Owners of CNC routers and small mills spoil work when an axis loses steps and the machine carries on. A consumer brand of machine upgrades wants a closed-loop stepper kit for one axis, made for it under contract: a motor that reports its own position, and a separate drive that corrects it.

Owners fit the kit themselves with ordinary hand tools. Wiring, settings and fault signals must be within reach once the drive is in place, and the cables must survive a tug. The motor lives in dry dust and chips, away from coolant. The drive hangs in a cabinet up to 3 m away, often beside others, on M4 screws. An isolating transformer feeds it through the machine's stop contactor.

The maker is a motor and electronics contractor with machining, winding and board assembly, and suppliers of forgings, castings, sheet work, extrusions, sintered parts, mouldings, rubber, springs and finishes.

| Item | Target or limit |
|---|---|
| Volume | 20,000 kits a year |
| Holding torque | 4.5 N m |
| Torque at 1,000 rpm, 80 V AC | 3 N m |
| Top speed | 2,000 rpm |
| Load at shaft end | 220 N radial, 60 N axial |
| Position resolved | 0.1° or finer |
| Supply | 20 to 80 V AC, 380 W at most |
| Commands | step and direction, 5 to 24 V |
| Machine bracket | NEMA 34: four 6.5 mm holes on a 69.6 mm square; locating bore 60 mm |
| Coupling | shaft 14 mm, 38 mm out; key 5 × 5 × 25; M4 end thread |
| Motor behind its mounting face | 115 mm |
| Shaft axis to outermost part, cable exit included | 65 mm |
| Drive with plugs: height, depth, width on the cabinet plate | 170 × 120 × 60 mm |
| Motor and drive together | 3.5 kg |
| Surroundings | 0 to 40 °C |

**Design reasoning**

## What the axis asks for

At 1,000 rpm, 3 N m is 3 × 104.7 = 314 W at the shaft. The 380 W supply leaves 66 W for all losses. Rectified, 80 V AC peaks at 113 V, or 124 V with the mains 10% high.

The bracket and coupling fix the front of the motor. The worst mechanical case is 220 N at the shaft's tip. Other limits are 115 mm of length and 60 mm of cabinet width.

## Choices that the limits settle

| Question | Taken | Alternative | Why it loses |
|---|---|---|---|
| Torque | one rotor set in a 45 mm stack | two sets | 40 mm longer: 140 mm against 115 |
| Output | rotor shaft drives directly | 2:1 belt stage | the motor must reach 4,000 rpm, and the belt's stretch lies outside the feedback |
| Feedback | optical disc | magnetic sensor | an aluminium bell does not screen it from the steady field of the 6 A coils |
| Cable exit | along the motor's side | straight out | a 7 mm cable bent at four diameters needs 43 + 28 + 3.5 = 74.5 mm against 65 |
| Drive cooling | fins, no fan | fan | it draws dust over a 113 V board |
| Drive position | on edge, 52 mm wide | flat | 107.5 mm wide against 60 |

## Holding a 0.1 mm air gap

The rotor is 50 mm across with 50 teeth, in a 50.2 mm bore. Two toothed packs stand half a tooth pitch apart with an axially magnetised ring between them, which gives 360 / (50 × 4) = 1.8° a step. The shaft is non-magnetic stainless steel, because a magnetic one would bridge the two packs and short the magnet.

The stack's outside is stamped and painted, so it is no reference for the bearings. Each bell centres on the honed bore with a spigot, turned in the same chucking as the bearing pocket. Worst-case errors are 0.019 spigot in bore, 0.013 spigot to pocket, 0.018 ring in pocket, 0.008 bearing play and 0.005 run-out. They add up to 0.063 mm and leave 0.037.

The stator has eight poles of six teeth. Each pole carries 22 turns of 1.0 mm wire, four coils in series per phase. A mean turn is about 133 mm, so a phase has 0.0175 × 11.7 / 0.785 = 0.26 ohm. Both phases at 6 A lose 19 W when cold.

## Shaft and bearings

The bearing centres are 58.5 mm apart, and the shaft's tip is 46.5 mm beyond the front one. The front bearing sees 220 × 105 / 58.5 = 395 N and the rear one 175 N.

A wave washer preloads both 6203 bearings with 100 N. With 60 N of outward pull, the front one's equivalent load is 0.56 × 395 + 1.9 × 160 = 525 N. At a rating of about 9.5 kN that is some 49,000 h at 2,000 rpm.

The shaft's highest nominal bending stress is where the 14 mm part begins: 220 × 35.8 / 269 mm³ = 29 MPa. Tripled for the sharp corner or the keyway, 88 MPa stays well below the roughly 240 MPa that 303 bears in rotating bending. The key takes 4.5 N m / 7 mm = 643 N, or 18 MPa on the coupling's side.

The front outer ring is bonded to its pocket floor. The preload alone resists the 60 N inward push; the bond also holds against a knock above 100 N, which would otherwise shift the code disc. The rear ring slides, so heat cannot jam the pair.

## Reading the shaft

A 1,000-line disc read on both channels gives 4,000 counts, or 0.09°. The disc runs with 0.6 mm on each side in the reader's slot. Its hub stops on a shaft step, so nobody sets a height. Two dowels place the board, which slides over the disc from the side.

## A drive that stands on edge

One extrusion is heat sink, frame and mounting plate. Its side plate has open M4 slots 144 mm apart. The terminals lie opposite the plate and face the installer, with the two lamps beside them; the switches and serial socket are at one end.

Eight insulated transistors lie under the board on a thermal pad, screwed to the sink through 6.5 mm holes in the board. All tapped holes lie between fins, so they run clear through the 4 mm base.

At 2,000 rpm the rotor alone, with about 1.7 kg cm² of inertia, stores 3.7 J. The 2,040 µF of capacitors take 5.3 J between 113 V and the 134 V trip, so with them alone an equal load inertia would trip the drive. From 128 V on, a 33 ohm resistor takes 128² / 33 = 500 W in short bursts.

## Cables

Motor and encoder have separate tails and 3 m extensions. The encoder's meet in a D-sub pair. Bare motor leads would leave the owner to find a joint, so tail and extension meet in a latched, touch-safe connector pair. Its 12 A cover a phase's 8.2 A peak, which can last at standstill, and its 250 V the bus. In the cable box a brass ring crimped on each tail pulls against a slotted rib, so a tug there does not reach the joints. At the drive nothing holds the extensions' sheaths, and a tug pulls on the terminals: a clamp for both has to be added to the heat sink.

## Making 20,000 a year

| Pieces | Material | Process and what it asks |
|---|---|---|
| Bells, encoder cover | aluminium A380 | die casting: draft, cored ribs; the bells' seats are turned |
| Stator and rotor sheets | electrical steel M400-50A | progressive stamping; stator honed, rotor ground as a stack |
| Shaft | stainless steel 303 | turned, milled, ground between centres |
| Slot insulators, cable box | PA6-GF30 | injection moulding, straight pull |
| Grommet | NBR rubber | moulded |
| Disc hub | aluminium 6061-T6 | turned in one chucking |
| Heat sink | aluminium 6063-T6 | extruded, sawn, milled, anodised |
| Drive cover | aluminium 5052-H32, 1 mm | stamped, bent and printed |
| Boards | FR4 | etched and populated |
| Labels; thermal pad | PET; silicone | die-cut |

Bearings, magnet, key, washers, screws, connectors and power parts are bought.

## Assembly and service

The stator is stacked, welded, honed and wound. The rotor is pressed together and ground before magnetising, so no chips cling to it. The wave washer, stator, rotor and front bell go onto the rear bell, and four M4 × 65 screws close the motor, which is then magnetised. Encoder, cover and cable box follow.

The motor should stay shut in service, since drawing out the rotor weakens its magnet. The encoder is reached by slitting the warning label along the cover's seam and removing the cable box, then the cover. The drive opens with its plugs out and two screws undone. These face the neighbouring drive, so in a full cabinet it comes off its plate first. After hard braking its capacitors hold up to 134 V. A 22 kilohm resistor across them brings that below 60 V in 22,000 × 0.00204 × ln(134 / 60) = 36 s, or 45 s with the capacitors 20% and the resistor 5% high. It takes 0.8 W at most. The print on the cover's front asks for a minute's wait after switching off.

## Check against the brief

| Target | Verdict |
|---|---|
| 20,000 a year | not shown: dies and moulds suit the cast, stamped and moulded pieces, but times for winding, grinding and assembly have to be set against the maker's capacity |
| 4.5 N m holding | missed; estimate 4.4 to 4.5, no margin; the stack must grow into the 15 mm of free length, how far has to be worked out with weight, torque at speed and the flux of the one magnet that longer packs must share |
| 3 N m at 1,000 rpm | to be tested; estimate 2.7 to 3.2, so turns and longer stack have to be worked out together first |
| 2,000 rpm | to be tested; torque falls above 1,000 rpm |
| 220 N, 60 N | met by calculation, as above |
| 0.1° | met: 0.09° |
| 20 to 80 V AC, 380 W | to be tested, once the iron's loss at 833 Hz is worked out: it shares the 66 W with copper and drive |
| 5 to 24 V commands | to be tested |
| Bracket and coupling | met: four 6.5 mm holes on 69.6 mm, 60 mm pilot; shaft 14 mm, 38 mm out, key 5 × 5 × 25, M4 end thread |
| 115 mm length | met: 100 mm |
| 65 mm beside the axis | met: 58.7 mm at the flange's corners, 55.9 mm at the cable box |
| Drive 170 × 120 × 60 | met: 150 × 107.5 × 52 mm |
| 3.5 kg | met: 3.1 kg |
| Drive 3 m away | met: 3 m extensions plus tails |
| Fitted with hand tools | met: both tails plug into their extensions; the rest is screws |
| Wiring, settings and lamps in reach | met: on the front and one end |
| Cables survive a tug | missed at the drive until the extensions are clamped; to be tested at the motor |
| Dust and chips | to be tested; at the shaft only the bearing's shield keeps them out |
| 0 to 40 °C | to be tested; an 80 °C rise puts the winding at 120 °C, against 130 for class B |

Trade-offs I accept, but for the missing isolation and the points marked open:

- Disc and hub clearances allow 0.03 mm of eccentricity. That is about 0.14° of error once a turn, more than one count.
- The encoder socket is rated for 105 °C, so the air under the cover needs measuring.
- Capacitor ripple is estimated at 7.1 A at full power. The three carry 5.1 A at 105 °C, so they depend on staying cooler. Open until their temperature is measured beside other drives at 40 °C.
- Encoder and command plugs are the same size and can be swapped. Open: 24 V could then reach the encoder's 5 V circuit, so plugs and headers need coding keys.
- The transformer's secondary must not be earthed: that would put up to 124 V on serial socket and encoder. Both must be isolated from the bus, for which board space has to be found.
- There is no holding brake and no seal against liquids. A vertical axis can drop once the motor loses current: warning label and instructions bar the kit from any without a spring-applied brake on its screw that closes at every stop and drive alarm. On the label these words stand on the cover's half, clear of the slit. Open: the buyer has yet to say whether a kit with this restriction will do.
- On a bracket wider than the motor, the tails must turn sideways along the motor before they reach it; turned outward, they pass the 65 mm.
- A bracket with the NEMA standard's 73 mm bore does not centre on the 60 mm pilot.

Still missing from the model that follows, and all holding up its release:

- for safety: isolation, coded plugs
- for the brief: longer stack, cable clamp at the drive

design.py (build123d, millimetres) builds the pieces and their assembly, and ends with product, the parts list, where each made piece names the folder of its shop programs. Its other words: bodies: what moves as one, the first standing still; joins: how the copies of a body hold; joints: a tree, each at 0 in the pose drawn; cables: drawn only; order: each copy with the way it comes from, and how far; show: about six seconds of the product at work; stands: false if it is held, hung or bolted down; mounted: what a wall, door or bench holds; part_of: the larger machine; in_place: wound, tied or threaded where it sits; carries: the load of its use; yearly: how many are made in a year; spec: the ratings, loads, sizes and flows of such a product; drives: what moves each axis; tolerances: datums, sizes and fits that matter, by piece. Part 1 of 2:

FILE: design.py
"""Closed-loop stepper kit: an 86 mm two-phase hybrid stepper with optical encoder, and its drive for 20 to 80 V AC."""

import math

from build123d import *


FRAME = 86
COVER_L, REAR_L, STACK_L, FRONT_L = 22, 17, 45, 16
STACK_Z = COVER_L + REAR_L
STACK_TOP = STACK_Z + STACK_L
FACE_Z = STACK_TOP + FRONT_L
FLUTE_AT, FLUTE_R, RIB_R = 29, 7.5, 4
TIE_X, TIE_Y, TIE_HOLE = 24, 38.5, 4.5
NOTCH_D, NOTCH_DEPTH = 8.6, 3.8
TIE_SCREW_L, COVER_SCREW_L = 65, 25

# Flange: NEMA 34 hole pattern, with a 60 mm pilot in place of the standard's 73
FLANGE_T, FLANGE_R = 10, 5
MOUNT_PITCH, MOUNT_D = 69.6, 6.5
PILOT_D, PILOT_H = 60, 1.7
DISH_D, DISH_FLOOR_D = 53.5, 50.5
SHAFT_HOLE_D = 18.5

# Die castings, inside
STOCK = 0.4
SIDE_DRAFT, FLANGE_DRAFT, CORE_DRAFT = 1.2, 2, 3
ROOM, ROOM_R, CAST_R = 39, 8, 1.5  # half the width of the octagonal room, its corners, its fillets
FRONT_ROOM_DEPTH, REAR_ROOM_DEPTH, COVER_FLOOR = 12, 14.5, 2.5
SPIGOT_H, SPIGOT_PLAY, HUB_RELIEF, LEAD_IN, EDGE = 1.8, 0.01, 0.3, 0.5, 0.3
POCKET_DEPTH, POCKET_PLAY = 13.5, 0.02
RELIEF_D, RELIEF_DEPTH = 33, 0.7
REGISTER_H, REGISTER_PLAY = 1, 0.25
WINDOW_W, WINDOW_FROM, REAR_WINDOW_H, COVER_WINDOW_H = 24, 27.5, 5.5, 5
RIB_CORE_AT, RIB_CORE_D, RIB_FLOOR, PIN_DRAFT = (24.3, 37.6), 5.4, 3, 2.2  # pockets in the four ribs without a screw
POST_D, POST_H, POST_R, POSTS = 7, 3, 0.6, [(-26, 17), (26, 17)]
DOWEL_D, DOWEL_L, DOWEL_OUT, DOWEL_POST_D, DOWELS = 2.5, 6, 0.5, 5.5, [(-20, 24), (20, 24)]  # they locate the encoder board
DOWEL_PRESS = 0.02  # their holes are open to the winding, and reamed undersize
DOWEL_HOLE = DOWEL_D - DOWEL_PRESS

# Laminations
SHEET = 0.5
ROTOR_D, AIR_GAP, ROTOR_TEETH = 50, 0.1, 50
BORE_D = ROTOR_D + 2 * AIR_GAP
TOOTH_PITCH = 360 / ROTOR_TEETH
TOOTH_GAP, STATOR_TOOTH_H, ROTOR_TOOTH_H = 2, 1.3, 1.5
POLES, POLE_TEETH, POLE_W = 8, 6, 8.5
POLE_STEP = 360 / POLES
YOKE, SHOE_R, MOUTH_W, SLOT_R = 37, 28.4, 2.6, 0.8
SEAM_AT, SEAM_R = 14, 0.8  # two weld grooves in each side
STATOR_COUNT, HALF_COUNT = round(STACK_L / SHEET), 37
TANG_W, TANG_TIP, TANG_PLAY, TANG_ROOM = 5, 8.9, 0.04, 0.2  # a key in the bore of each rotor sheet, a quarter of a pitch off a tooth gap
INTERLOCKS, INTERLOCK_AT, INTERLOCK_D, INTERLOCK_H, INTERLOCK_PRESS = 4, 16.5, 3, 0.25, 0.02  # half-sheared pegs that lock the sheets into packs
MAGNET_D, MAGNET_BORE, MAGNET_T = 47, 20.5, 3
HALF_L = HALF_COUNT * SHEET
ROTOR_Z = STACK_Z + (STACK_L - MAGNET_T) / 2 - HALF_L
ROTOR_TOP = ROTOR_Z + 2 * HALF_L + MAGNET_T

# Winding
LINER_PLAY, LINER_T, LINER_L, LINER_DRAFT = 0.15, 1.2, 22, 0.5
CAP_T, FENCE_R, FENCE_T, FENCE_H, RIM_H = 1.2, 27.5, 1.4, 6.5, 7.5
PEG_AT, PEG_POST_D, PEG_D, PEG_H = 37.3, 3, 1.6, 2.4
PEG_ANGLES = [22.5, 112.5, 247.5, 337.5]
COIL_FROM, COIL_TO, COIL_T, WIRE_D, TURNS = 29.8, 35.5, 5, 1, 22
COIL_END_X, COIL_END_Y = 30.8, 2.2
BOARD_T = 1.6
LEAD_BOARD_OUT, LEAD_BOARD_IN = 37.5, 27.3
LEAD_PADS = {"A+": (30.8, 191), "A-": (34.4, 199), "B+": (34.4, 191), "B-": (30.8, 199)}  # radius, angle
LEAD_BOARD_Z = STACK_Z - RIM_H - BOARD_T

# Shaft, with a DIN 6885 form A key 5 x 5 x 25, in two 6203 bearings
SHAFT_D, SHAFT_OUT, SHOULDER_OUT = 14, 38, 0.7
KEY_W, KEY_L, KEYWAY_DEPTH, KEY_ANGLE = 5, 25, 3, 135
END_THREAD, END_THREAD_L, END_DRILL_L = 4, 12, 15  # depths
JOURNAL_D, BEARING_D, BEARING_W = 17, 40, 12  # the journal stands out of the flange
INNER_RING_D, OUTER_RING_BORE = 24.4, 24.5
SEAT_D, SEAT_PRESS, COLLAR_D = 20, 0.06, 23
STUB_D, STUB_PLAY, STUB_Z, STUB_FLAT, FLAT_L, STEP_D = 8, 0.02, 5, 0.5, 8, 12  # the step stops the hub of the code disc
SUPPORT_D, SUPPORT_T = 24, 1.5  # between the rotor's seat and the rear bearing
UNDERCUT_W, UNDERCUT_DEPTH, CENTRE_D = 1, 0.25, 3
JOURNAL_PRESS, KEY_PRESS = 0.005, 0.02  # seats k5, keyway P9
WASHER_OUT, WASHER_IN, WASHER_T, WASHER_GAP, WASHER_SET = 39, 33, 0.5, 1.5, 0.1
REAR_BEARING_Z = STACK_Z - POCKET_DEPTH + WASHER_GAP  # slides in its pocket, on the wave washer
FRONT_BEARING_Z = STACK_TOP + POCKET_DEPTH - BEARING_W  # bonded on the floor of its pocket: it locates the shaft both ways
JOURNAL_Z, SEAT_Z = REAR_BEARING_Z - 1, REAR_BEARING_Z + BEARING_W + SUPPORT_T
SHAFT_TOP = FACE_Z + SHAFT_OUT

# Encoder
DISC_D, DISC_T, DISC_Z = 26, 0.5, 12.5
HUB_D, HUB_L, HUB_NECK_D, HUB_NECK_L, HUB_NECK_PLAY, SET_SCREW_L = 15, 7, 11, 1.5, 0.04, 4
STUB_TOP = DISC_Z + HUB_NECK_L
READER_W, READER_FROM, READER_TO, READER_H, READER_SLOT, READER_THROAT = 12, 9, 21, 9, 1.7, 14.5
READER_PINS = [(x, 18.5) for x in (-3, -1, 1, 3)]
READER_PEGS, READER_PEG_D, READER_LEAD_IN = [(-4.5, 13), (4.5, 13)], 1.5, 0.4
LOCATING_PLAY, DOWEL_SLOT_L = 0.05, 3.5  # of pegs and dowels in the board; the second dowel stands in a slot
ENCODER_BOARD_R, ENCODER_BOARD_FROM = 36.5, 9
ENCODER_BOARD_Z = COVER_L - POST_H
SOCKET_AT, SOCKET_PITCH, SOCKET_W, SOCKET_L, SOCKET_H = (-14.5, 10), 1.25, 10.75, 4.05, 4.25  # JST GH, from the middle of its mouth
WIRE_PLUG_W, WIRE_PLUG_H, WIRE_PLUG_IN, WIRE_PLUG_OUT = 8.75, 3, 3.2, 2.5

# Cable box and tails
BOX_W, BOX_TOP_W, BOX_L, BOX_H, BOX_SKIRT, BOX_WALL, BOX_R, BOX_BEVEL = 37, 21, 32, 13, 4, 2, 2.2, 5
BOX_Z, BOX_SEAT, BOX_SEAT_PLAY = 21, 42.1, 0.2
BOX_SCREW_X, BOX_SCREW_Y, BOX_LUG, SCALLOP_D, BOX_BOSS_D = 14.5, 9, 2.2, 6.2, 8.6
MOULD_DRAFT, SKIN_DRAFT = 1, 3
GROMMET_W, GROMMET_H, GROMMET_LEAN, GROMMET_SQUEEZE = 17.6, 10, 4, 0.8  # a fifth of the rubber round the cables
GROMMET_LIP, GROMMET_LIP_L, COLLAR_WALL, COLLAR_L = 0.8, 2.5, 0.8, 1.5
ANCHOR_Y, ANCHOR_T, ANCHOR_PLAY = 10.3, 1.4, 0.2  # a rib across the box behind the grommet, slotted for the tails
FERRULE_WALL, FERRULE_L, FERRULE_GAP = 0.8, 3, 0.3  # crimped on each tail; a pull draws it against the rib
TAIL_Y, TAIL_H, MOTOR_TAIL_D, ENCODER_TAIL_D, LEAD_D, CORE_D = 4.3, 5.3, 7, 5.5, 1.8, 0.9
TAILS = [(-TAIL_Y, ENCODER_TAIL_D), (TAIL_Y, MOTOR_TAIL_D)]  # x in the box, diameter
PLUG_AT, PLUG_ANGLE, PLUG_H, PLUG_L, PLUG_GAP = (-20, 65), 28, 15, 36, 7.5
JACK_PITCH, JACK_D = 25, 2.8  # D-sub, shell E, with 4-40 UNC jack screws
MOTOR_PLUG_AT, CONNECTOR_W, CONNECTOR_L = (6, 50), 13, 24  # one half on the motor's tail, one on its extension
NOSE_W, NOSE_L = 8.6, 10  # the contacts lie inside, out of a finger's reach, and are not drawn
LABEL_W, LABEL_T, LABEL_R = 31, 0.15, 2
RATING_L, RATING_Z, WARNING_L, WARNING_Z = 50, 60.5, 20, 19.5

# Drive: x across from the terminals, y along from the switches, z up from the face of the heat sink
DRIVE_AT, DRIVE_ANGLE = (50.5, -32.5), -73
SINK_W, SINK_L, BASE_T, FIN_H, SIDE_T, SIDE_H, SIDE_R = 97, 150, 4, 18, 4, 30, 3
FIN_COUNT, FIN_FIRST, FIN_PITCH, FIN_ROOT, FIN_TIP, EDGE_FIN_T = 13, 8.2, 6.6, 1.9, 1.1, 2.6
SINK_SLOT_W, SINK_SLOT_PITCH, SINK_SLOT_Z = 4.5, 144, 14  # open slots; M4 pan heads and toothed washers, 8 across, clear the cover
HOOD_W, HOOD_L, HOOD_H, HOOD_T, HOOD_R, HOOD_GAP = 92.7, 135.5, 29, 1, 1, 0.2
HOOD_Y = (SINK_L - HOOD_L) / 2
TAB_W, TAB_R, TAB_SCREW_IN, RELIEF_W = 25, 1, 3.2, 1
LIP_H, LIP_IN = 10, 5  # stiffens the cover's edge along the side plate
M3_CLEAR, BOARD_HOLE = 3.4, 3.2
EARTH_WASHER_D, EARTH_WASHER_BORE, EARTH_WASHER_T = 6, 3.2, 0.4  # DIN 6798 A under each cover screw; its teeth cut through the anodising


def between_fins(k):
    return FIN_FIRST + (k + 0.5) * FIN_PITCH


TAB_X = between_fins(6)
TAB_SCREWS = [(TAB_X, TAB_SCREW_IN), (TAB_X, SINK_L - TAB_SCREW_IN)]

# Drive board and what stands on it
PCB_X, PCB_Y, STANDOFF_H = (1.5, 91.2), (9, 141), 6
PCB_TOP = STANDOFF_H + BOARD_T
PCB_SCREWS = [(between_fins(k), y) for k, y in ((-1, 13), (11, 13), (1, 70.5), (8, 50), (-1, 137), (6, 137))]
BRIDGE_X = [between_fins(k) for k in (4, 6, 9, 11)]  # the half bridges: A+, A-, B+, B-
HIGH_Y, LOW_Y, ACCESS_D = 94.5, 73, 6.5  # a driver reaches the screw of each part on the heat sink through a hole in the board
RECTIFIER_AT, BRAKE_SCREW = (between_fins(2), 139), (between_fins(6), 125)
CAPACITORS, CAPACITOR_D, CAPACITOR_L, CAPACITOR_PITCH = [(x, 139) for x in (38.7, 63.5, 82)], 18, 40, 7.5
BLEEDER_AT, BLEEDER_D, BLEEDER_L, BLEEDER_PITCH = (21.5, 105), 4, 11, 15.24  # discharges the capacitors
PAD_X, PAD_Y, PAD_T, PAD_R = (32, 90), (53.3, 92), 0.5, 1.5
DIP_AT, DIP_PITCH, DIP_ROWS = (57.7, 12), 2.54, 7.62
RJ_AT, RJ_PIN_PITCH, RJ_PEG_PITCH, RJ_PEG_AHEAD, RJ_PEG_D = (73.5, 25.4), 1.27, 10.16, 8.89, 3.25
LAMP_X, LAMP_YS, LAMP_H, LAMP_PITCH, LAMP_HOLE = 7.9, (20.5, 26.5), 4, 2.54, 3.2

# Insulated cases on the heat sink, TO-220F, GBU and TO-247; start, step, hole and end are measured from the bent leads
FET = dict(width=10.2, thick=4.7, tab=2.6, start=3.3, step=12.5, hole=15.8, end=19.1, leads=3, pitch=2.54, lead=0.8, drill=1.2, floor=PAD_T)
RECTIFIER = dict(width=22, thick=3.5, tab=3.5, start=3, step=12, hole=17, end=21.5, leads=4, pitch=5.08, lead=1, drill=1.4, floor=0)
BRAKE = dict(width=15.8, thick=5, tab=3, start=6.3, step=18, hole=21.65, end=27, leads=2, pitch=10.16, lead=1.2, drill=1.6, floor=0)

# Plug-in terminals, 5.08 and 3.81 mm series
HEADER_X = PCB_X[0]
POWER = dict(pitch=5.08, ends=2, depth=12, height=8.6, pin_x=10, pin=1, hole=1.4, nose=8, out=12, plug_ends=0, plug_h=15, screw=3, head=3.8)
SIGNAL = dict(pitch=3.81, ends=1.4, depth=9.2, height=7.2, pin_x=8, pin=0.8, hole=1.2, nose=6.4, out=9, plug_ends=0.8, plug_h=11.1, screw=2, head=2.8)
TERMINALS = {"power": (POWER, 6, 113), "encoder": (SIGNAL, 6, 84.5), "command": (SIGNAL, 6, 60.1), "status": (SIGNAL, 4, 39.5)}  # series, poles, y
WINDOW_PLAY, WINDOW_R = 0.5, 0.5
LATCH_W, LATCH_L, LATCH_T = 1.2, 4, 1  # two on each plug
PORT_X, PORT_Z = (48.8, 80.6), (PCB_TOP - WINDOW_PLAY, PCB_TOP + 12)  # for the switches and the serial socket

UP = (Align.CENTER, Align.CENTER, Align.MIN)
DOWN = (Align.CENTER, Align.CENTER, Align.MAX)


def tan(degrees):
    return math.tan(math.radians(degrees))


def polar(radius, degrees):
    return radius * math.cos(math.radians(degrees)), radius * math.sin(math.radians(degrees))


def row(count, pitch):
    return [(k - (count - 1) / 2) * pitch for k in range(count)]


def level(z):
    return Plane.XY.offset(z)


def downward(z):
    return Plane((0, 0, z), x_dir=(1, 0, 0), z_dir=(0, 0, -1))


def tie_points(hand=1, u=TIE_X, v=TIE_Y):
    """The four tie screws, one beside each corner; hand = -1 in a piece that is fitted upside down."""
    return [(x, y * hand) for x, y in ((u, v), (-v, u), (-u, -v), (v, -u))]


def box_screws(above):
    """(y, z) in the product of the cable box's screws that go into the rear bell (above = 1) or the cover (-1)."""
    return [(side * BOX_SCREW_X, BOX_Z + above * BOX_SCREW_Y) for side in (-1, 1)]


def fluted(width=FRAME):
    """The motor's section: a square with a flute behind each mounting hole."""
    shrink = (FRAME - width) / 2
    with BuildSketch() as section:
        Rectangle(width, width)
        with GridLocations(FRAME, FRAME, 2, 2):
            RectangleRounded(FRAME - 2 * (FLUTE_AT - shrink), FRAME - 2 * (FLUTE_AT - shrink), FLUTE_R + shrink, mode=Mode.SUBTRACT)
        fillet([v for v in section.vertices() if max(abs(v.X), abs(v.Y)) > width / 2 - 0.01], RIB_R - shrink)
    return section.sketch


def octagon(half, radius=0):
    with BuildSketch() as outline:
        RegularPolygon(half, POLES, major_radius=False, rotation=POLE_STEP / 2)
        if radius:
            fillet(outline.vertices(), radius)
    return outline.sketch


def notches(hand):
    """Seats for the screw heads, open to the sides."""
    with BuildSketch() as seats:
        for x, y in tie_points(hand):
            out = Vector(x, 0) if abs(x) > abs(y) else Vector(0, y)
            with Locations(Vector(x, y) + out.normalized() * NOTCH_D / 2):
                SlotCenterToCenter(NOTCH_D, NOTCH_D, rotation=0 if out.X else 90)
    return seats.sketch


def turned(points, corners=(), radius=0):
    """A half section about z, from (r, z) points; the listed corners are rounded."""
    with BuildSketch(Plane.XZ) as half:
        Polygon(*points, align=None)
        if corners:
            fillet([v for v in half.vertices() if any(math.dist((v.X, v.Y), points[k]) < 1e-4 for k in corners)], radius)
    return half.sketch


def cast_room(top, depth, half=ROOM, draft=CORE_DRAFT):
    with BuildPart() as room:
        extrude(downward(top) * octagon(half, ROOM_R), depth, taper=draft)
        fillet(room.edges().group_by(Axis.Z)[0], CAST_R)
    return room.part


def core_pins(points, start, end, d):
    """Tapered pins of the die, d across where they enter the casting at z = start."""
    with BuildPart() as pins:
        with Locations(*[Plane((x, y, start), z_dir=(0, 0, end - start)) for x, y in points]):
            Cone(d / 2, d / 2 - abs(end - start) * tan(PIN_DRAFT), abs(end - start), align=UP)
    return pins.part


def cast_hub(floor, outside, pocket_floor):
    """The bearing hub as cast, and the core that hollows it; floor: z of the room's floor, outside: z of the outer face."""
    tip = BORE_D / 2 + STOCK
    root = tip + (SPIGOT_H - floor) * tan(CORE_DRAFT / 2)
    mouth = BEARING_D / 2 - STOCK * 0.75
    seat = mouth - (SPIGOT_H - pocket_floor) * tan(CORE_DRAFT * 0.8)
    hole = SHAFT_HOLE_D / 2 - STOCK
    hub = turned([(0, floor - 1), (root + 3, floor - 1), (root + 3, floor), (root, floor), (tip, SPIGOT_H), (0, SPIGOT_H)], [3], CAST_R)
    core = turned([(0, outside), (hole - 0.35, outside), (hole, pocket_floor), (seat, pocket_floor), (mouth, SPIGOT_H), (0, SPIGOT_H)], [3], 1)
    return hub, core


def bell_seats():
    """What the lathe takes off a bell in one chucking: the stator's seat with its spigot, and the bearing pocket with the shaft hole."""
    spigot, pocket, hole = (BORE_D - SPIGOT_PLAY) / 2, (BEARING_D + POCKET_PLAY) / 2, SHAFT_HOLE_D / 2
    seat = turned([(spigot, -HUB_RELIEF), (SHOE_R, -HUB_RELIEF), (SHOE_R + 2, 0), (FRAME, 0), (FRAME, SPIGOT_H), (spigot - EDGE, SPIGOT_H), (spigot, SPIGOT_H - EDGE)])
    floor = -POCKET_DEPTH - RELIEF_DEPTH
    bore = turned([(0, -2 * FRONT_L), (hole, -2 * FRONT_L), (hole, floor), (RELIEF_D / 2, floor), (RELIEF_D / 2, -POCKET_DEPTH), (pocket, -POCKET_DEPTH), (pocket, SPIGOT_H - LEAD_IN), (pocket + LEAD_IN, SPIGOT_H), (0, SPIGOT_H)])
    return seat, bore


def box_seat(origin_z):
    """The flat that is milled across the drafted side for the cable box."""
    with BuildSketch(Plane((-BOX_SEAT, 0, BOX_Z - origin_z), x_dir=(0, -1, 0), z_dir=(-1, 0, 0))) as seat:
        RectangleRounded(BOX_W + 2 * BOX_SEAT_PLAY, BOX_L + 2 * BOX_SEAT_PLAY, BOX_R + BOX_SEAT_PLAY)
    return seat.sketch


def side_holes(above, origin_z):
    return [Plane((-BOX_SEAT, y, z - origin_z), z_dir=(-1, 0, 0)).location for y, z in box_screws(above)]


def front_bell_casting():
    """z = 0 is the face on the stator; the flange lies toward -z."""
    parting, face = FLANGE_T - FRONT_L, -FRONT_L - STOCK
    with BuildPart() as casting:
        with BuildSketch(downward(parting)):
            RectangleRounded(FRAME, FRAME, FLANGE_R)
        extrude(amount=parting - face, taper=FLANGE_DRAFT * 0.75)
        extrude(level(parting) * fluted(), STOCK - parting, taper=FLANGE_DRAFT)
        top, pilot = -FRONT_L - PILOT_H, PILOT_D / 2 + STOCK
        revolve(turned([(0, face), (pilot + 0.1, face), (pilot, top), (0, top)]), Axis.Z)
        revolve(turned([(0, -FRONT_L), (DISH_FLOOR_D / 2, -FRONT_L), (DISH_D / 2, top), (0, top)], [1], 1), Axis.Z, mode=Mode.SUBTRACT)
        add(cast_room(STOCK, FRONT_ROOM_DEPTH + STOCK), mode=Mode.SUBTRACT)
        hub, core = cast_hub(-FRONT_ROOM_DEPTH, -FRONT_L, STOCK - POCKET_DEPTH)
        revolve(hub, Axis.Z)
        revolve(core, Axis.Z, mode=Mode.SUBTRACT)
        extrude(downward(NOTCH_DEPTH - FRONT_L) * notches(1), NOTCH_DEPTH + STOCK, taper=-CORE_DRAFT, mode=Mode.SUBTRACT)
        add(core_pins([(x, y) for x in row(2, MOUNT_PITCH) for y in row(2, MOUNT_PITCH)], face, parting, MOUNT_D - STOCK), mode=Mode.SUBTRACT)
        add(core_pins(tie_points(1, *RIB_CORE_AT), STOCK, RIB_FLOOR - FRONT_L, RIB_CORE_D), mode=Mode.SUBTRACT)
        add(core_pins(tie_points(-1), STOCK, NOTCH_DEPTH - FRONT_L, TIE_HOLE - STOCK / 2), mode=Mode.SUBTRACT)
    return casting.part


def make_front_bell():
    with BuildPart() as bell:
        add(front_bell_casting())
        for cut in bell_seats():
            revolve(cut, Axis.Z, mode=Mode.SUBTRACT)
        top, pilot = -FRONT_L - PILOT_H, PILOT_D / 2
        revolve(turned([(pilot, -FRONT_L), (FRAME, -FRONT_L), (FRAME, top), (pilot - EDGE, top), (pilot, top + EDGE)]), Axis.Z, mode=Mode.SUBTRACT)
        with Locations((0, 0, FLANGE_T - FRONT_L)), GridLocations(MOUNT_PITCH, MOUNT_PITCH, 2, 2):
            Hole(MOUNT_D / 2, FLANGE_T)
        with Locations(*tie_points(-1)):
            Hole(TIE_HOLE / 2)
    return bell.part


def rear_window():
    """The way out for the motor leads, through the rear wall and the side."""
    with BuildSketch(downward(REAR_WINDOW_H - REAR_L)) as window:
        with Locations((-FRAME / 2, 0)):
            RectangleRounded(FRAME - 2 * WINDOW_FROM, WINDOW_W, 2)
    return window.sketch


def rear_bell_casting():
    """z = 0 is the face on the stator; the encoder lies toward -z."""
    back = -REAR_L - REGISTER_H
    with BuildPart() as casting:
        extrude(downward(STOCK) * fluted(), REAR_L + STOCK, taper=SIDE_DRAFT)
        extrude(downward(-REAR_L) * octagon(ROOM - REGISTER_PLAY, ROOM_R), REGISTER_H, taper=10)
        for points, d in ((POSTS, POST_D), (DOWELS, DOWEL_POST_D)):
            with Locations(*[(x, y, back) for x, y in points]):
                Cone(d / 2, d / 2 + 0.2, POST_H - REGISTER_H, align=DOWN)
        fillet([e for e in casting.edges().filter_by_position(Axis.Z, back, back) if e.is_closed], POST_R)
        add(cast_room(STOCK, REAR_ROOM_DEPTH + STOCK), mode=Mode.SUBTRACT)
        hub, core = cast_hub(-REAR_ROOM_DEPTH, back, STOCK - POCKET_DEPTH)
        revolve(hub, Axis.Z)
        revolve(core, Axis.Z, mode=Mode.SUBTRACT)
        extrude(rear_window(), REAR_WINDOW_H + REGISTER_H, taper=-CORE_DRAFT, mode=Mode.SUBTRACT)
        add(core_pins(tie_points(-1, *RIB_CORE_AT), STOCK, RIB_FLOOR - REAR_L, RIB_CORE_D), mode=Mode.SUBTRACT)
        for face in (STOCK, -REAR_L):
            add(core_pins(tie_points(), face, (STOCK - REAR_L) / 2, 3.2), mode=Mode.SUBTRACT)
    return casting.part


def make_rear_bell():
    with BuildPart() as bell:
        add(rear_bell_casting())
        for cut in bell_seats():
            revolve(cut, Axis.Z, mode=Mode.SUBTRACT)
        with Locations(*tie_points()):
            Hole(4 / 2)  # M4, for the tie screws from the front and the cover screws from the rear
        with Locations(*POSTS):
            Hole(3 / 2)  # M3
        with Locations(*DOWELS):
            Hole(DOWEL_HOLE / 2)
        extrude(box_seat(STACK_Z), 2, mode=Mode.SUBTRACT)
        with Locations(*side_holes(1, STACK_Z)):
            Hole(3 / 2, 6)  # M3
    return bell.part


COVER_W = FRAME - 2 * (REAR_L + STOCK) * tan(SIDE_DRAFT)


def cover_window():
    """The way out for the encoder wires, through the rim."""
    with BuildSketch(level(-COVER_WINDOW_H)) as window:
        with Locations((-ROOM, 0)):
            Rectangle(12, WINDOW_W - 2)
    return window.sketch


def encoder_cover_casting():
    """z = 0 is the rim; the floor lies toward -z."""
    with BuildPart() as casting:
        extrude(downward(0) * fluted(COVER_W), COVER_L, taper=SIDE_DRAFT)
        fillet(casting.edges().group_by(Axis.Z)[0], 0.8)
        add(cast_room(0, COVER_L - COVER_FLOOR, draft=CORE_DRAFT * 0.75), mode=Mode.SUBTRACT)
        extrude(downward(NOTCH_DEPTH - COVER_L) * notches(-1), NOTCH_DEPTH, taper=-CORE_DRAFT, mode=Mode.SUBTRACT)
        extrude(cover_window(), COVER_WINDOW_H, taper=-2 * CORE_DRAFT, mode=Mode.SUBTRACT)
        add(core_pins(tie_points(-1, *RIB_CORE_AT), 0, RIB_FLOOR + 1 - COVER_L, RIB_CORE_D), mode=Mode.SUBTRACT)
        for face in (0, NOTCH_DEPTH - COVER_L):
            add(core_pins(tie_points(), face, (NOTCH_DEPTH - COVER_L) / 2, TIE_HOLE - STOCK), mode=Mode.SUBTRACT)
    return casting.part


def make_encoder_cover():
    with BuildPart() as cover:
        add(encoder_cover_casting())
        with Locations(*tie_points()):
            Hole(TIE_HOLE / 2)
        extrude(box_seat(COVER_L), 2, mode=Mode.SUBTRACT)
        with Locations(*side_holes(-1, COVER_L)):
            Hole(3 / 2, 6)  # M3
    return cover.part


def slots(inset=0):
    """The eight winding slots."""
    with BuildSketch() as windows:
        add(octagon(YOKE - inset))
        Circle(SHOE_R + inset, mode=Mode.SUBTRACT)
        with PolarLocations(0, POLES // 2, angular_range=180):
            Rectangle(FRAME, POLE_W + 2 * inset, mode=Mode.SUBTRACT)
        fillet(windows.vertices(), max(SLOT_R - inset, 0.3))
    return windows.sketch


def mouths():
    with BuildSketch() as slits:
        with PolarLocations(SHOE_R, POLES, POLE_STEP / 2):
            Rectangle(8, MOUTH_W)
    return slits.sketch


def stator_gap_angles():
    return [pole * POLE_STEP + a for pole in range(POLES) for a in row(POLE_TEETH - 1, TOOTH_PITCH)]


def make_stator_lamination():
    with BuildPart() as lamination:
        with BuildSketch():
            add(fluted())
            Circle(BORE_D / 2, mode=Mode.SUBTRACT)
            add(slots(), mode=Mode.SUBTRACT)
            add(mouths(), mode=Mode.SUBTRACT)
            with Locations(*[Rot(0, 0, a) * Pos(BORE_D / 2, 0) for a in stator_gap_angles()]):
                SlotOverall(2 * STATOR_TOOTH_H, TOOTH_GAP, mode=Mode.SUBTRACT)
            with Locations(*tie_points()):
                Circle(TIE_HOLE / 2, mode=Mode.SUBTRACT)
            with PolarLocations(FRAME / 2, 4), Locations((0, -SEAM_AT), (0, SEAM_AT)):
                Circle(SEAM_R, mode=Mode.SUBTRACT)
        extrude(amount=SHEET)
    return lamination.part


def rotor_gap_angles():
    """A quarter of a pitch off the tang, so that a pack which is turned over stands half a tooth off the other."""
    return [(k + 1 / 4) * TOOTH_PITCH for k in range(ROTOR_TEETH)]


def interlock_points():
    return [polar(INTERLOCK_AT, (k + 0.5) * 360 / INTERLOCKS) for k in range(INTERLOCKS)]


def make_rotor_lamination():
    with BuildPart() as lamination:
        with BuildSketch():
            Circle(ROTOR_D / 2)
            Circle(SEAT_D / 2, mode=Mode.SUBTRACT)
            with Locations((TANG_TIP, 0)):
                Rectangle(TANG_W, TANG_W - TANG_PLAY, align=(Align.MIN, Align.CENTER))
            with Locations(*[Rot(0, 0, a) * Pos(ROTOR_D / 2, 0) for a in rotor_gap_angles()]):
                SlotOverall(2 * ROTOR_TOOTH_H, TOOTH_GAP, mode=Mode.SUBTRACT)
        extrude(amount=SHEET)
        with Locations(*interlock_points()):
            Cylinder((INTERLOCK_D + INTERLOCK_PRESS) / 2, SHEET + INTERLOCK_H, align=UP)
            Cylinder(INTERLOCK_D / 2, INTERLOCK_H, align=UP, mode=Mode.SUBTRACT)
    return lamination.part


def make_slot_insulator():
    """z = 0 lies on the stack; the liners reach down into the slots."""
    windows, slits, lined = slots(LINER_PLAY + LINER_T), mouths(), slots(LINER_PLAY)
    with BuildPart() as insulator:
        with BuildSketch():
            add(octagon(YOKE - LINER_PLAY, SLOT_R))
            Circle(FENCE_R, mode=Mode.SUBTRACT)
            add([windows, slits], mode=Mode.SUBTRACT)
        extrude(amount=CAP_T)
        with BuildSketch(downward(0)):
            add(lined)
            add([windows, slits], mode=Mode.SUBTRACT)
        extrude(amount=LINER_L, taper=LINER_DRAFT)
        with BuildSketch(level(CAP_T)):
            Circle(FENCE_R + FENCE_T)
            Circle(FENCE_R, mode=Mode.SUBTRACT)
            add(slits, mode=Mode.SUBTRACT)
        extrude(amount=FENCE_H - CAP_T, taper=MOULD_DRAFT)
        with BuildSketch(level(CAP_T)):
            add(octagon(YOKE - LINER_PLAY, SLOT_R))
            add(octagon(YOKE - LINER_PLAY - LINER_T, 0.3), mode=Mode.SUBTRACT)
        extrude(amount=RIM_H - CAP_T, taper=MOULD_DRAFT)
        with Locations(*[polar(PEG_AT, a) for a in PEG_ANGLES]):
            Cone(PEG_POST_D / 2 + 0.1, PEG_POST_D / 2, RIM_H, align=UP)
            with Locations((0, 0, RIM_H)):
                Cone(PEG_D / 2, PEG_D / 2 - 0.1, PEG_H, align=UP)
    return insulator.part


def make_coil():
    """The turns of wire round the pole on +x, about the middle of the stack; both ends reach down to the lead board."""
    inner_w, inner_l = POLE_W + 2 * (LINER_PLAY + LINER_T), STACK_L + 2 * CAP_T
    with BuildPart() as coil:
        with BuildSketch(Plane.YZ.offset(COIL_FROM)):
            RectangleRounded(inner_w + 2 * COIL_T, inner_l + 2 * COIL_T, COIL_T + 0.3)
            Rectangle(inner_w, inner_l, mode=Mode.SUBTRACT)
        extrude(amount=COIL_TO - COIL_FROM)
        fillet([e for f in coil.faces().filter_by(Axis.X) for e in f.outer_wire().edges()], 1)
        with Locations(*[(COIL_END_X, side * COIL_END_Y, -inner_l / 2 - 1) for side in (-1, 1)]):
            Cylinder(WIRE_D / 2, RIM_H - CAP_T + BOARD_T, align=DOWN)
    return coil.part


def coil_ends(pole):
    return [polar(math.hypot(COIL_END_X, COIL_END_Y), pole * POLE_STEP + side * math.degrees(math.atan2(COIL_END_Y, COIL_END_X))) for side in (-1, 1)]


def make_lead_board():
    with BuildPart() as board:
        with BuildSketch():
            add(octagon(LEAD_BOARD_OUT))
            Circle(LEAD_BOARD_IN, mode=Mode.SUBTRACT)
            with Locations(*[polar(PEG_AT, -a) for a in PEG_ANGLES]):
                Circle(PEG_D / 2 + 0.1, mode=Mode.SUBTRACT)
            with Locations(*[end for pole in range(POLES) for end in coil_ends(pole)], *[polar(*pad) for pad in LEAD_PADS.values()]):
                Circle(WIRE_D / 2 + 0.15, mode=Mode.SUBTRACT)
        extrude(amount=BOARD_T)
    return board.part


def shaft_outline():
    """(r, z) from the encoder end to the output end; z is the height in the product."""
    stub, step, journal, seat = (STUB_D - STUB_PLAY) / 2, STEP_D / 2, (JOURNAL_D + JOURNAL_PRESS) / 2, (SEAT_D + SEAT_PRESS) / 2
    collar, out, cone = COLLAR_D / 2, SHAFT_D / 2, FACE_Z + SHOULDER_OUT
    return [(stub - LEAD_IN, STUB_Z), (stub, STUB_Z + LEAD_IN), (stub, STUB_TOP), (step, STUB_TOP), (step, JOURNAL_Z), (journal - LEAD_IN, JOURNAL_Z), (journal, JOURNAL_Z + LEAD_IN),
            (journal, SEAT_Z), (seat - EDGE, SEAT_Z), (seat, ROTOR_Z), (seat, ROTOR_TOP), (collar, ROTOR_TOP), (collar, FRONT_BEARING_Z), (journal, FRONT_BEARING_Z),
            (journal, cone), (out, cone + (JOURNAL_D - SHAFT_D) / 2), (out, SHAFT_TOP - LEAD_IN), (out - LEAD_IN, SHAFT_TOP)]


UNDERCUTS = {"hub": (STUB_D, STUB_TOP - UNDERCUT_W), "rear": (JOURNAL_D, SEAT_Z - UNDERCUT_W), "rotor": (SEAT_D, ROTOR_TOP - UNDERCUT_W), "front": (JOURNAL_D, FRONT_BEARING_Z)}  # round, lower z


def make_shaft():
    with BuildPart() as shaft:
        revolve(turned([(0, STUB_Z + CENTRE_D / 2 / tan(30)), (CENTRE_D / 2, STUB_Z), *shaft_outline(), (0, SHAFT_TOP)]), Axis.Z)
        for d, z in UNDERCUTS.values():
            root = d / 2 - UNDERCUT_DEPTH
            revolve(turned([(root, z), (root + 1, z), (root + 1, z + UNDERCUT_W), (root, z + UNDERCUT_W)]), Axis.Z, mode=Mode.SUBTRACT)
        with Locations((0, 0, SHAFT_TOP)):
            CounterSinkHole(END_THREAD / 2, END_THREAD / 2 + 0.6, END_THREAD_L, 60)
            Hole(3.3 / 2, END_DRILL_L)
        with BuildSketch(Plane.YZ.offset(SHAFT_D / 2 - KEYWAY_DEPTH)):
            with Locations((0, SHAFT_TOP)):
                SlotOverall(2 * KEY_L, KEY_W - KEY_PRESS, rotation=90)
        extrude(amount=KEYWAY_DEPTH, mode=Mode.SUBTRACT)
        with BuildSketch(Plane.YZ.offset(TANG_TIP - TANG_ROOM)):  # for the tangs of the rotor packs
            with Locations((0, (SEAT_Z + ROTOR_TOP) / 2)):
                SlotCenterToCenter(ROTOR_TOP - SEAT_Z, TANG_W, rotation=90)
        extrude(amount=KEYWAY_DEPTH, mode=Mode.SUBTRACT)
        with Locations((STUB_D / 2 - STUB_FLAT, 0, STUB_Z)):
            Box(STUB_D, STUB_D, FLAT_L, align=(Align.MIN, Align.CENTER, Align.MIN), mode=Mode.SUBTRACT)
    return shaft.part


def make_key():
    """z = 0 is its outer end."""
    with BuildPart() as key:
        with BuildSketch(Plane.YZ):
            with Locations((0, -KEY_L / 2)):
                SlotOverall(KEY_L, KEY_W, rotation=90)
        extrude(amount=KEY_W)
        chamfer(key.faces().sort_by(Axis.X)[-1].edges(), 0.25)
    return key.part


def make_ring(outside, inside, width):
    with BuildPart() as ring:
        Cylinder(outside / 2, width, align=UP)
        Hole(inside / 2)
    return ring.part


def make_bearing_outer():
    with BuildPart() as ring:
        add(make_ring(BEARING_D, OUTER_RING_BORE, BEARING_W))
        chamfer(ring.edges().filter_by(GeomType.CIRCLE).group_by(SortBy.RADIUS)[-1], 0.6)
        for z in (0, BEARING_W - 0.3):
            with Locations((0, 0, z)):
                Cylinder(RELIEF_D / 2 + 1, 0.3, align=UP, mode=Mode.SUBTRACT)  # the shields stand back from the faces
    return ring.part


def make_wave_washer():
    swing, steps = (WASHER_GAP + 2 * WASHER_SET - WASHER_T) / 2, 12
    with BuildPart() as washer:
        for wave in range(3):
            for k in range(steps + 1):
                turn = (wave + k / steps) * 120
                with BuildSketch(Plane.XZ.rotated((0, 0, turn))):
                    with Locations(((WASHER_OUT + WASHER_IN) / 4, WASHER_GAP / 2 + swing * math.cos(math.radians(3 * turn)))):
                        Rectangle((WASHER_OUT - WASHER_IN) / 2, WASHER_T)
            loft()
    return washer.part


def make_disc_hub():
    """z = 0 is the face under the code disc."""
    bore, neck, rim = STUB_D / 2, (HUB_NECK_D - HUB_NECK_PLAY) / 2, HUB_D / 2
    with BuildPart() as hub:
        revolve(turned([(bore, -HUB_L), (rim - EDGE, -HUB_L), (rim, EDGE - HUB_L), (rim, 0), (neck, 0), (neck, HUB_NECK_L - EDGE), (neck - EDGE, HUB_NECK_L),
                        (bore + EDGE, HUB_NECK_L), (bore, HUB_NECK_L - EDGE)]), Axis.Z)
        with Locations(Plane((rim, 0, -HUB_L / 2), z_dir=(1, 0, 0))):
            Hole(3 / 2, rim)  # M3
    return hub.part


def make_encoder_board():
    """Fitted with its parts toward the cover: its y is the product's -y."""
    with BuildPart() as board:
        with BuildSketch():
            Circle(ENCODER_BOARD_R)
            split(bisect_by=Plane.XZ.offset(ENCODER_BOARD_FROM))
            with Locations(*[(x, -y) for x, y in POSTS]):
                Circle(BOARD_HOLE / 2, mode=Mode.SUBTRACT)
            with Locations(*[(x, -y) for x, y in READER_PINS]):
                Circle(0.4, mode=Mode.SUBTRACT)
            with Locations(*[(x, -y) for x, y in READER_PEGS]):
                Circle((READER_PEG_D + LOCATING_PLAY) / 2, mode=Mode.SUBTRACT)
            first, second = [(x, -y) for x, y in DOWELS]
            with Locations(first):
                Circle((DOWEL_D + LOCATING_PLAY) / 2, mode=Mode.SUBTRACT)
            with Locations(second):
                SlotOverall(DOWEL_SLOT_L, DOWEL_D + LOCATING_PLAY, mode=Mode.SUBTRACT)
        extrude(amount=BOARD_T)
    return board.part


def make_reader():
    """Fork with the emitter on one side of the disc and the receiver on the other; z = 0 is the board."""
    middle = DISC_Z + DISC_T / 2 - ENCODER_BOARD_Z + BOARD_T
    with BuildPart() as reader:
        with Locations((0, (READER_FROM + READER_TO) / 2)):
            Box(READER_W, READER_TO - READER_FROM, READER_H, align=DOWN)
        chamfer(reader.edges().filter_by(Axis.Z).group_by(Axis.Y)[0], 2)
        with Locations((0, 0, middle)):
            Box(2 * READER_W, 2 * READER_THROAT, READER_SLOT, mode=Mode.SUBTRACT)
        chamfer([e for e in reader.edges().filter_by(Axis.X).group_by(Axis.Y)[0] if abs(e.center().Z - middle) < READER_SLOT], READER_LEAD_IN)
        with Locations(*READER_PINS):
            Cylinder(0.25, BOARD_T + 1, align=UP)
        with Locations(*READER_PEGS):
            Cylinder(READER_PEG_D / 2, BOARD_T, align=UP)
    return reader.part


def make_encoder_socket():
    """Six poles, side entry; the mouth is at y = 0 and opens to -y, and z = 0 is the board."""
    with BuildPart() as socket:
        Box(SOCKET_W, SOCKET_L, SOCKET_H, align=(Align.CENTER, Align.MIN, Align.MAX))
        with Locations((0, 0, -SOCKET_H / 2)):
            Box(WIRE_PLUG_W, 2 * WIRE_PLUG_IN, WIRE_PLUG_H, mode=Mode.SUBTRACT)
    return socket.part


def make_encoder_wire_plug():
    with BuildPart() as plug:
        with Locations((0, (WIRE_PLUG_IN - WIRE_PLUG_OUT) / 2, -SOCKET_H / 2)):
            Box(WIRE_PLUG_W, WIRE_PLUG_IN + WIRE_PLUG_OUT, WIRE_PLUG_H)
        with Locations(*[Plane((x, -WIRE_PLUG_OUT, -SOCKET_H / 2), z_dir=(0, -1, 0)) for x in row(6, SOCKET_PITCH)]):
            Hole(0.5, 1.5)
    return plug.part


def make_dowel():
    with BuildPart() as dowel:
        Cylinder(DOWEL_D / 2, DOWEL_L, align=UP)
        chamfer(dowel.edges().filter_by(GeomType.CIRCLE), 0.25)
    return dowel.part


def box_body(inset=0):
    """The cable box's roof shape: x across the motor, y along it, z outward from the seat."""
    slope = math.atan2(BOX_H - BOX_SKIRT, (BOX_W - BOX_TOP_W) / 2)
    lean = inset * math.tan(slope / 2)
    eave, ridge = BOX_W / 2 + 1, BOX_TOP_W / 2 - lean
    with BuildPart() as body:
        with BuildSketch():
            RectangleRounded(BOX_W - 2 * inset, BOX_L - 2 * inset, 0.8 if inset else BOX_R)
        extrude(amount=BOX_H - inset, taper=MOULD_DRAFT if inset else SKIN_DRAFT)
        with BuildSketch(Plane.XZ):
            with Locations((0, BOX_H - inset)):
                Polygon((ridge, 0), (eave, (ridge - eave) * math.tan(slope)), (eave, 0), align=None)
            mirror(about=Plane.YZ)
        extrude(amount=BOX_L, both=True, mode=Mode.SUBTRACT)
        roof = body.edges().filter_by(Axis.Y).group_by(Axis.Z)[-1]
        fillet(roof, 2.5 - inset * 0.75)
        with Locations(Location((0, BOX_BEVEL - BOX_L / 2, BOX_H - inset * math.sqrt(2)), (45, 0, 0))):
            Box(2 * BOX_W, BOX_L, BOX_H, align=UP, mode=Mode.SUBTRACT)
    return body.part


def scallops(width):
    with BuildSketch() as seats:
        with GridLocations(2 * BOX_SCREW_X + BOX_W / 2, 2 * BOX_SCREW_Y, 2, 2):
            SlotCenterToCenter(BOX_W / 2, width)
    return seats.sketch


def anchor_rib():
    """It takes the pull of both ferrules; its slots are open to the seat."""
    with BuildPart() as rib:
        with BuildSketch():
            with Locations((0, ANCHOR_Y)):
                Rectangle(BOX_W, ANCHOR_T)
        extrude(amount=BOX_H, taper=-MOULD_DRAFT)
        with BuildSketch(Plane.XZ):
            for x, d in TAILS:
                with Locations((x, TAIL_H)):
                    Circle((d + ANCHOR_PLAY) / 2)
                    Trapezoid(d + ANCHOR_PLAY + 2 * TAIL_H * tan(MOULD_DRAFT), TAIL_H, 90 - MOULD_DRAFT, align=(Align.CENTER, Align.MAX))
        extrude(amount=-BOX_L, mode=Mode.SUBTRACT)
    return rib.part


def box_room():
    with BuildPart() as room:
        add(box_body(BOX_WALL))
        extrude(scallops(BOX_BOSS_D), BOX_H, taper=-MOULD_DRAFT, mode=Mode.SUBTRACT)
        add(anchor_rib(), mode=Mode.SUBTRACT)
    return room.part


def grommet_notch():
    with BuildPart() as notch:
        extrude(Plane.XZ.offset(-BOX_L / 2) * grommet_section(GROMMET_W, GROMMET_H), BOX_WALL + 1)
    return notch.part


def make_cable_box():
    with BuildPart() as box:
        add(box_body())
        add(box_room(), mode=Mode.SUBTRACT)
        extrude(level(BOX_LUG) * scallops(SCALLOP_D), BOX_H, taper=-MOULD_DRAFT, mode=Mode.SUBTRACT)
        with GridLocations(2 * BOX_SCREW_X, 2 * BOX_SCREW_Y, 2, 2):
            Hole(M3_CLEAR / 2)
        add(grommet_notch(), mode=Mode.SUBTRACT)
    return box.part


def grommet_section(width, height):
    with BuildSketch() as section:
        Trapezoid(width + 2 * GROMMET_H * tan(GROMMET_LEAN), height, 90 - GROMMET_LEAN, align=(Align.CENTER, Align.MIN))
        fillet(section.vertices().group_by(Axis.Y)[-1], 3)
    return section.sketch


def make_grommet():
    """z runs along the cables, from the inner face of the box's wall; the box squeezes it onto them."""
    lip = grommet_section(GROMMET_W + 2 * GROMMET_LIP, GROMMET_H + GROMMET_SQUEEZE)
    with BuildPart() as grommet:
        extrude(lip, -GROMMET_LIP_L)
        extrude(grommet_section(GROMMET_W + GROMMET_SQUEEZE, GROMMET_H + GROMMET_SQUEEZE), BOX_WALL)
        extrude(level(BOX_WALL) * lip, GROMMET_LIP)
        with Locations((0, 0, BOX_WALL)):  # the outer lip clears the step beside the milled seat
            Box(BOX_W, FRAME - 2 * BOX_SEAT, GROMMET_LIP, align=UP, mode=Mode.SUBTRACT)
        for x, d in TAILS:
            with Locations((-x, TAIL_H, BOX_WALL)):
                Cylinder(d / 2 + COLLAR_WALL, COLLAR_L, align=UP)
                Hole(d / 2)
    return grommet.part


def make_ferrule(cable_d):
    return make_ring(cable_d + 2 * FERRULE_WALL, cable_d, FERRULE_L)


def make_label(length):
    with BuildPart() as label:
        with BuildSketch():
            RectangleRounded(LABEL_W, length, LABEL_R)
        extrude(amount=LABEL_T)
    return label.part


def make_plug_hood():
    """Moulded-on hood of the encoder plug; the cable enters at the origin, and the plug points along +x."""
    with BuildPart() as hood:
        Cone(4.2, 5.2, 10, rotation=(0, 90, 0), align=UP)
        for x in (2.5, 5, 7.5):
            with Locations((x, 0, 0)):
                Torus(4.5 + x / 10, 0.6, rotation=(0, 90, 0), mode=Mode.SUBTRACT)
        with BuildSketch():
            Polygon((10, -9.5), (21, -9.5), (21, -15.5), (PLUG_L, -17), (PLUG_L, 17), (21, 15.5), (21, 9.5), (10, 9.5), align=None)
        extrude(amount=PLUG_H / 2, both=True)
        chamfer([e for f in hood.faces().filter_by(Plane.XY) for e in f.edges()], 1.2)
        with Locations(*[Plane((21, y, 0), z_dir=(1, 0, 0)) for y in row(2, JACK_PITCH)]):
            Hole(JACK_D / 2 + 0.1)
        with Locations(Plane((0, 0, 0), z_dir=(-1, 0, 0))):
            Hole(ENCODER_TAIL_D / 2, 2)
    return hood.part


DSUB_PINS = [(y + (0.57 if z else -0.57), z) for z in row(3, 1.98) for y in row(5, 2.29)]


def make_plug_shell():
    """D-sub shell E with its 15 pins, on the front of the hood."""
    with BuildPart() as shell:
        with BuildSketch(Plane.YZ):
            RectangleRounded(30.8, 12.5, 1)
            with Locations(*[(y, 0) for y in row(2, JACK_PITCH)]):
                Circle(1.5, mode=Mode.SUBTRACT)
        extrude(amount=0.8)
        with BuildSketch(Plane.YZ) as wall:
            Trapezoid(18.5, 9.2, 80)
            fillet(wall.vertices(), 2.5)
            offset(amount=-0.5, mode=Mode.SUBTRACT)
        extrude(amount=6.7)
        with BuildSketch(Plane.YZ):
            with Locations(*DSUB_PINS):
                Circle(0.38)
        extrude(amount=5.8)
    return shell.part


def make_socket_shell():
    """The mating D-sub of the extension, with the two nuts for the jack screws."""
    with BuildPart() as shell:
        with BuildSketch(Plane.YZ):
            RectangleRounded(30.8, 12.5, 1)
        extrude(amount=0.8)
        with BuildSketch(Plane.YZ) as insert:
            Trapezoid(17.1, 8, 80)
            fillet(insert.vertices(), 2)
            with Locations(*[(-y, z) for y, z in DSUB_PINS]):
                Circle(0.38, mode=Mode.SUBTRACT)
        extrude(amount=PLUG_GAP - 0.8)
        with BuildSketch(Plane.YZ), Locations(*[(y, 0) for y in row(2, JACK_PITCH)]):
            RegularPolygon(4.75 / 2, 6, major_radius=False)
        extrude(amount=PLUG_GAP - 0.8)
        with Locations(*[Plane((PLUG_GAP - 0.8, y, 0), z_dir=(1, 0, 0)) for y in row(2, JACK_PITCH)]):
            Hole(JACK_D / 2, 5)
    return shell.part


def make_jack_screw():
    with BuildPart() as screw:
        revolve(turned([(0, -15), (2.4, -15), (2.9, 0), (JACK_D / 2, 0), (JACK_D / 2, 20), (0, 20)]), Axis.Z)
    return screw.part


def connector_half():
    """The cable enters at the origin; the two halves meet at x = CONNECTOR_L."""
    with BuildPart() as half:
        Box(CONNECTOR_L, CONNECTOR_W, CONNECTOR_W, align=(Align.MIN, Align.CENTER, Align.CENTER))
        chamfer(half.edges().filter_by(Axis.X), 1.5)
        with Locations(Plane((0, 0, 0), z_dir=(-1, 0, 0))):
            Hole(MOTOR_TAIL_D / 2 + 0.1, 2)
    return half.part


def make_motor_plug():
    """The half on the motor's tail, hollow for the nose of the other."""
    with BuildPart() as plug:
        add(connector_half())
        with Locations((CONNECTOR_L, 0, 0)):
            Box(2 * NOSE_L, NOSE_W, NOSE_W, mode=Mode.SUBTRACT)
    return plug.part


def make_motor_socket():
    """The half on the extension; its latch reaches over the plug."""
    with BuildPart() as socket:
        add(connector_half())
        with Locations((CONNECTOR_L, 0, 0)):
            Box(NOSE_L, NOSE_W, NOSE_W, align=(Align.MIN, Align.CENTER, Align.CENTER))
        with Locations((CONNECTOR_L, 0, CONNECTOR_W / 2)):
            Box(12, 5, 1.2, align=UP)
    return socket.part


def sink_section():
    """The extrusion: base, fins and side plate, from (x, z, corner radius) round the profile."""
    tips = -BASE_T - FIN_H
    points = [(0, 0, 0.4), (0, tips, 0.5), (EDGE_FIN_T - 0.4, tips, 0.5), (EDGE_FIN_T, -BASE_T, 1)]
    for k in range(FIN_COUNT):
        x = FIN_FIRST + k * FIN_PITCH
        points += [(x - FIN_ROOT / 2, -BASE_T, 1), (x - FIN_TIP / 2, tips, 0.5), (x + FIN_TIP / 2, tips, 0.5), (x + FIN_ROOT / 2, -BASE_T, 1)]
    side = SINK_W - SIDE_T
    points += [(side, -BASE_T, 1), (side, tips, 0.5), (SINK_W, tips, 0.5), (SINK_W, SIDE_H, 0.5), (side, SIDE_H, 0.5), (side, 0, 0.4)]
    with BuildSketch() as profile:
        Polygon(*[p[:2] for p in points], align=None)
        for radius in sorted({p[2] for p in points}):
            fillet([v for v in profile.vertices() if any(r == radius and math.dist((v.X, v.Y), (x, z)) < 1e-4 for x, z, r in points)], radius)
    return profile.sketch


FET_PLACES = [Pos(x, y) * Rot(0, 0, 180) for x in BRIDGE_X for y in (HIGH_Y, LOW_Y)]
RECTIFIER_PLACE = Pos(*RECTIFIER_AT) * Rot(0, 0, 180)
BRAKE_PLACE = Pos(*BRAKE_SCREW) * Rot(0, 0, 90) * Pos(0, -BRAKE["hole"])
COOLED = [*[(FET, place) for place in FET_PLACES], (RECTIFIER, RECTIFIER_PLACE), (BRAKE, BRAKE_PLACE)]


def case_screw(case, place):
    return tuple((place * Pos(0, case["hole"])).position)[:2]


def case_leads(case, place):
    return [tuple((place * Pos(x, 0)).position)[:2] for x in row(case["leads"], case["pitch"])]


CASE_SCREWS = [case_screw(case, place) for case, place in COOLED]
SINK_HOLES = TAB_SCREWS + PCB_SCREWS + CASE_SCREWS


def make_heat_sink():
    with BuildPart() as sink:
        extrude(Plane.XZ * sink_section(), SINK_L, dir=(0, 1, 0))
        with BuildSketch(Plane.YZ.offset(SINK_W)):
            with Locations((SINK_L / 2, (SIDE_H - BASE_T - FIN_H) / 2)):
                Rectangle(SINK_L + 2, SIDE_H + BASE_T + FIN_H + 2)
                RectangleRounded(SINK_L, SIDE_H + BASE_T + FIN_H, SIDE_R, mode=Mode.SUBTRACT)
            with Locations((0, SINK_SLOT_Z), (SINK_L, SINK_SLOT_Z)):
                SlotCenterToCenter(SINK_L - SINK_SLOT_PITCH, SINK_SLOT_W)
        extrude(amount=-SIDE_T, mode=Mode.SUBTRACT)
        with Locations(*SINK_HOLES):
            Hole(3 / 2, BASE_T)  # M3
    return sink.part

def terminal_window():
    """(y, z) round the stepped window for the four terminal plugs."""
    (power, poles, y), (signal, last_poles, last_y) = TERMINALS["power"], TERMINALS["status"]
    step, end = (y + side * (poles * power["pitch"] / 2 + WINDOW_PLAY) for side in (-1, 1))
    start = last_y - (last_poles * signal["pitch"] + signal["plug_ends"]) / 2 - WINDOW_PLAY
    sill, low, high = PCB_TOP - WINDOW_PLAY, PCB_TOP + signal["plug_h"] + WINDOW_PLAY, PCB_TOP + power["plug_h"] + WINDOW_PLAY
    return [(start, sill), (end, sill), (end, high), (step, high), (step, low), (start, low)]


def bent_section(points):
    """The section of the cover's sheet along the middle line through points."""
    with BuildSketch() as section:
        with BuildLine():
            FilletPolyline(*points, radius=HOOD_R + HOOD_T / 2)
        trace(line_width=HOOD_T)
    return section.sketch


def make_drive_cover():
    half, bend = HOOD_T / 2, HOOD_R + HOOD_T
    near, far, top = HOOD_Y + half, SINK_L - HOOD_Y - half, HOOD_H - half
    with BuildPart() as cover:
        extrude(Plane.YZ * bent_section([(0, half), (near, half), (near, top), (far, top), (far, half), (SINK_L, half)]), HOOD_W, dir=(1, 0, 0))
        with BuildSketch():
            for x0, x1 in ((0, TAB_X - TAB_W / 2), (TAB_X + TAB_W / 2, HOOD_W)):
                with Locations((x0, 0)):
                    Rectangle(x1 - x0, SINK_L, align=Align.MIN)
        extrude(amount=bend, mode=Mode.SUBTRACT)
        fillet([e for e in cover.edges().filter_by(Axis.Z) if abs(abs(e.center().Y - SINK_L / 2) - SINK_L / 2) < 0.01], TAB_R)
        with BuildSketch(Plane.XZ.offset(-HOOD_Y)):  # beside the tabs, the end walls come down to the heat sink
            for x0, x1 in ((0, TAB_X - TAB_W / 2 - RELIEF_W), (TAB_X + TAB_W / 2 + RELIEF_W, HOOD_W)):
                with Locations((x0, HOOD_GAP)):
                    Rectangle(x1 - x0, bend, align=Align.MIN)
        skirts = extrude(amount=-HOOD_T)
        mirror(skirts, about=Plane.XZ.offset(-SINK_L / 2))
        with Locations((0, 0, HOOD_H - bend - RELIEF_W / 2)):  # corner reliefs
            Box(bend + RELIEF_W / 2, SINK_L, HOOD_H, align=Align.MIN, mode=Mode.SUBTRACT)
        side = Plane.XZ.offset(-HOOD_Y - bend - RELIEF_W / 2) * bent_section([(half, HOOD_GAP), (half, top), (2 * bend, top)])
        extrude(side, HOOD_L - 2 * bend - RELIEF_W, dir=(0, 1, 0))
        with Locations((0, HOOD_Y + HOOD_T + HOOD_GAP, HOOD_GAP)):  # below the bend, the side wall closes the corners
            Box(HOOD_T, HOOD_L - 2 * (HOOD_T + HOOD_GAP), HOOD_H - bend - RELIEF_W / 2 - HOOD_GAP, align=Align.MIN)
        with Locations((HOOD_W, SINK_L / 2, HOOD_H)):  # the lip lies between two relief slits
            Box(bend, HOOD_L - 2 * (LIP_IN - RELIEF_W), HOOD_T, align=(Align.MAX, Align.CENTER, Align.MAX), mode=Mode.SUBTRACT)
        lip = Plane.XZ.offset(-HOOD_Y - LIP_IN) * bent_section([(HOOD_W - 2 * bend, top), (HOOD_W - half, top), (HOOD_W - half, HOOD_H - LIP_H)])
        extrude(lip, HOOD_L - 2 * LIP_IN, dir=(0, 1, 0))
        with BuildSketch(Plane.YZ) as windows:
            Polygon(*terminal_window(), align=None)
            fillet(windows.vertices(), WINDOW_R)
            with Locations(*[(y, PCB_TOP + LAMP_H) for y in LAMP_YS]):
                Circle(LAMP_HOLE / 2)
        extrude(amount=HOOD_T, mode=Mode.SUBTRACT)
        with BuildSketch(Plane.XZ.offset(-HOOD_Y)):
            with Locations((PORT_X[0], PORT_Z[0])):
                RectangleRounded(PORT_X[1] - PORT_X[0], PORT_Z[1] - PORT_Z[0], WINDOW_R, align=Align.MIN)
        extrude(amount=-HOOD_T, mode=Mode.SUBTRACT)
        with Locations(*TAB_SCREWS):
            Hole(M3_CLEAR / 2, bend)
    return cover.part


def terminal_pins(name):
    series, poles, y = TERMINALS[name]
    return [(HEADER_X + series["pin_x"], y + dy) for dy in row(poles, series["pitch"])]


DIP_PINS = [(x, y) for y in (0, DIP_ROWS) for x in row(6, DIP_PITCH)]
RJ_PINS = [(x, -2 * RJ_PIN_PITCH * (k % 2)) for k, x in enumerate(row(6, RJ_PIN_PITCH))]
RJ_PEGS = [(x, -RJ_PEG_AHEAD) for x in row(2, RJ_PEG_PITCH)]
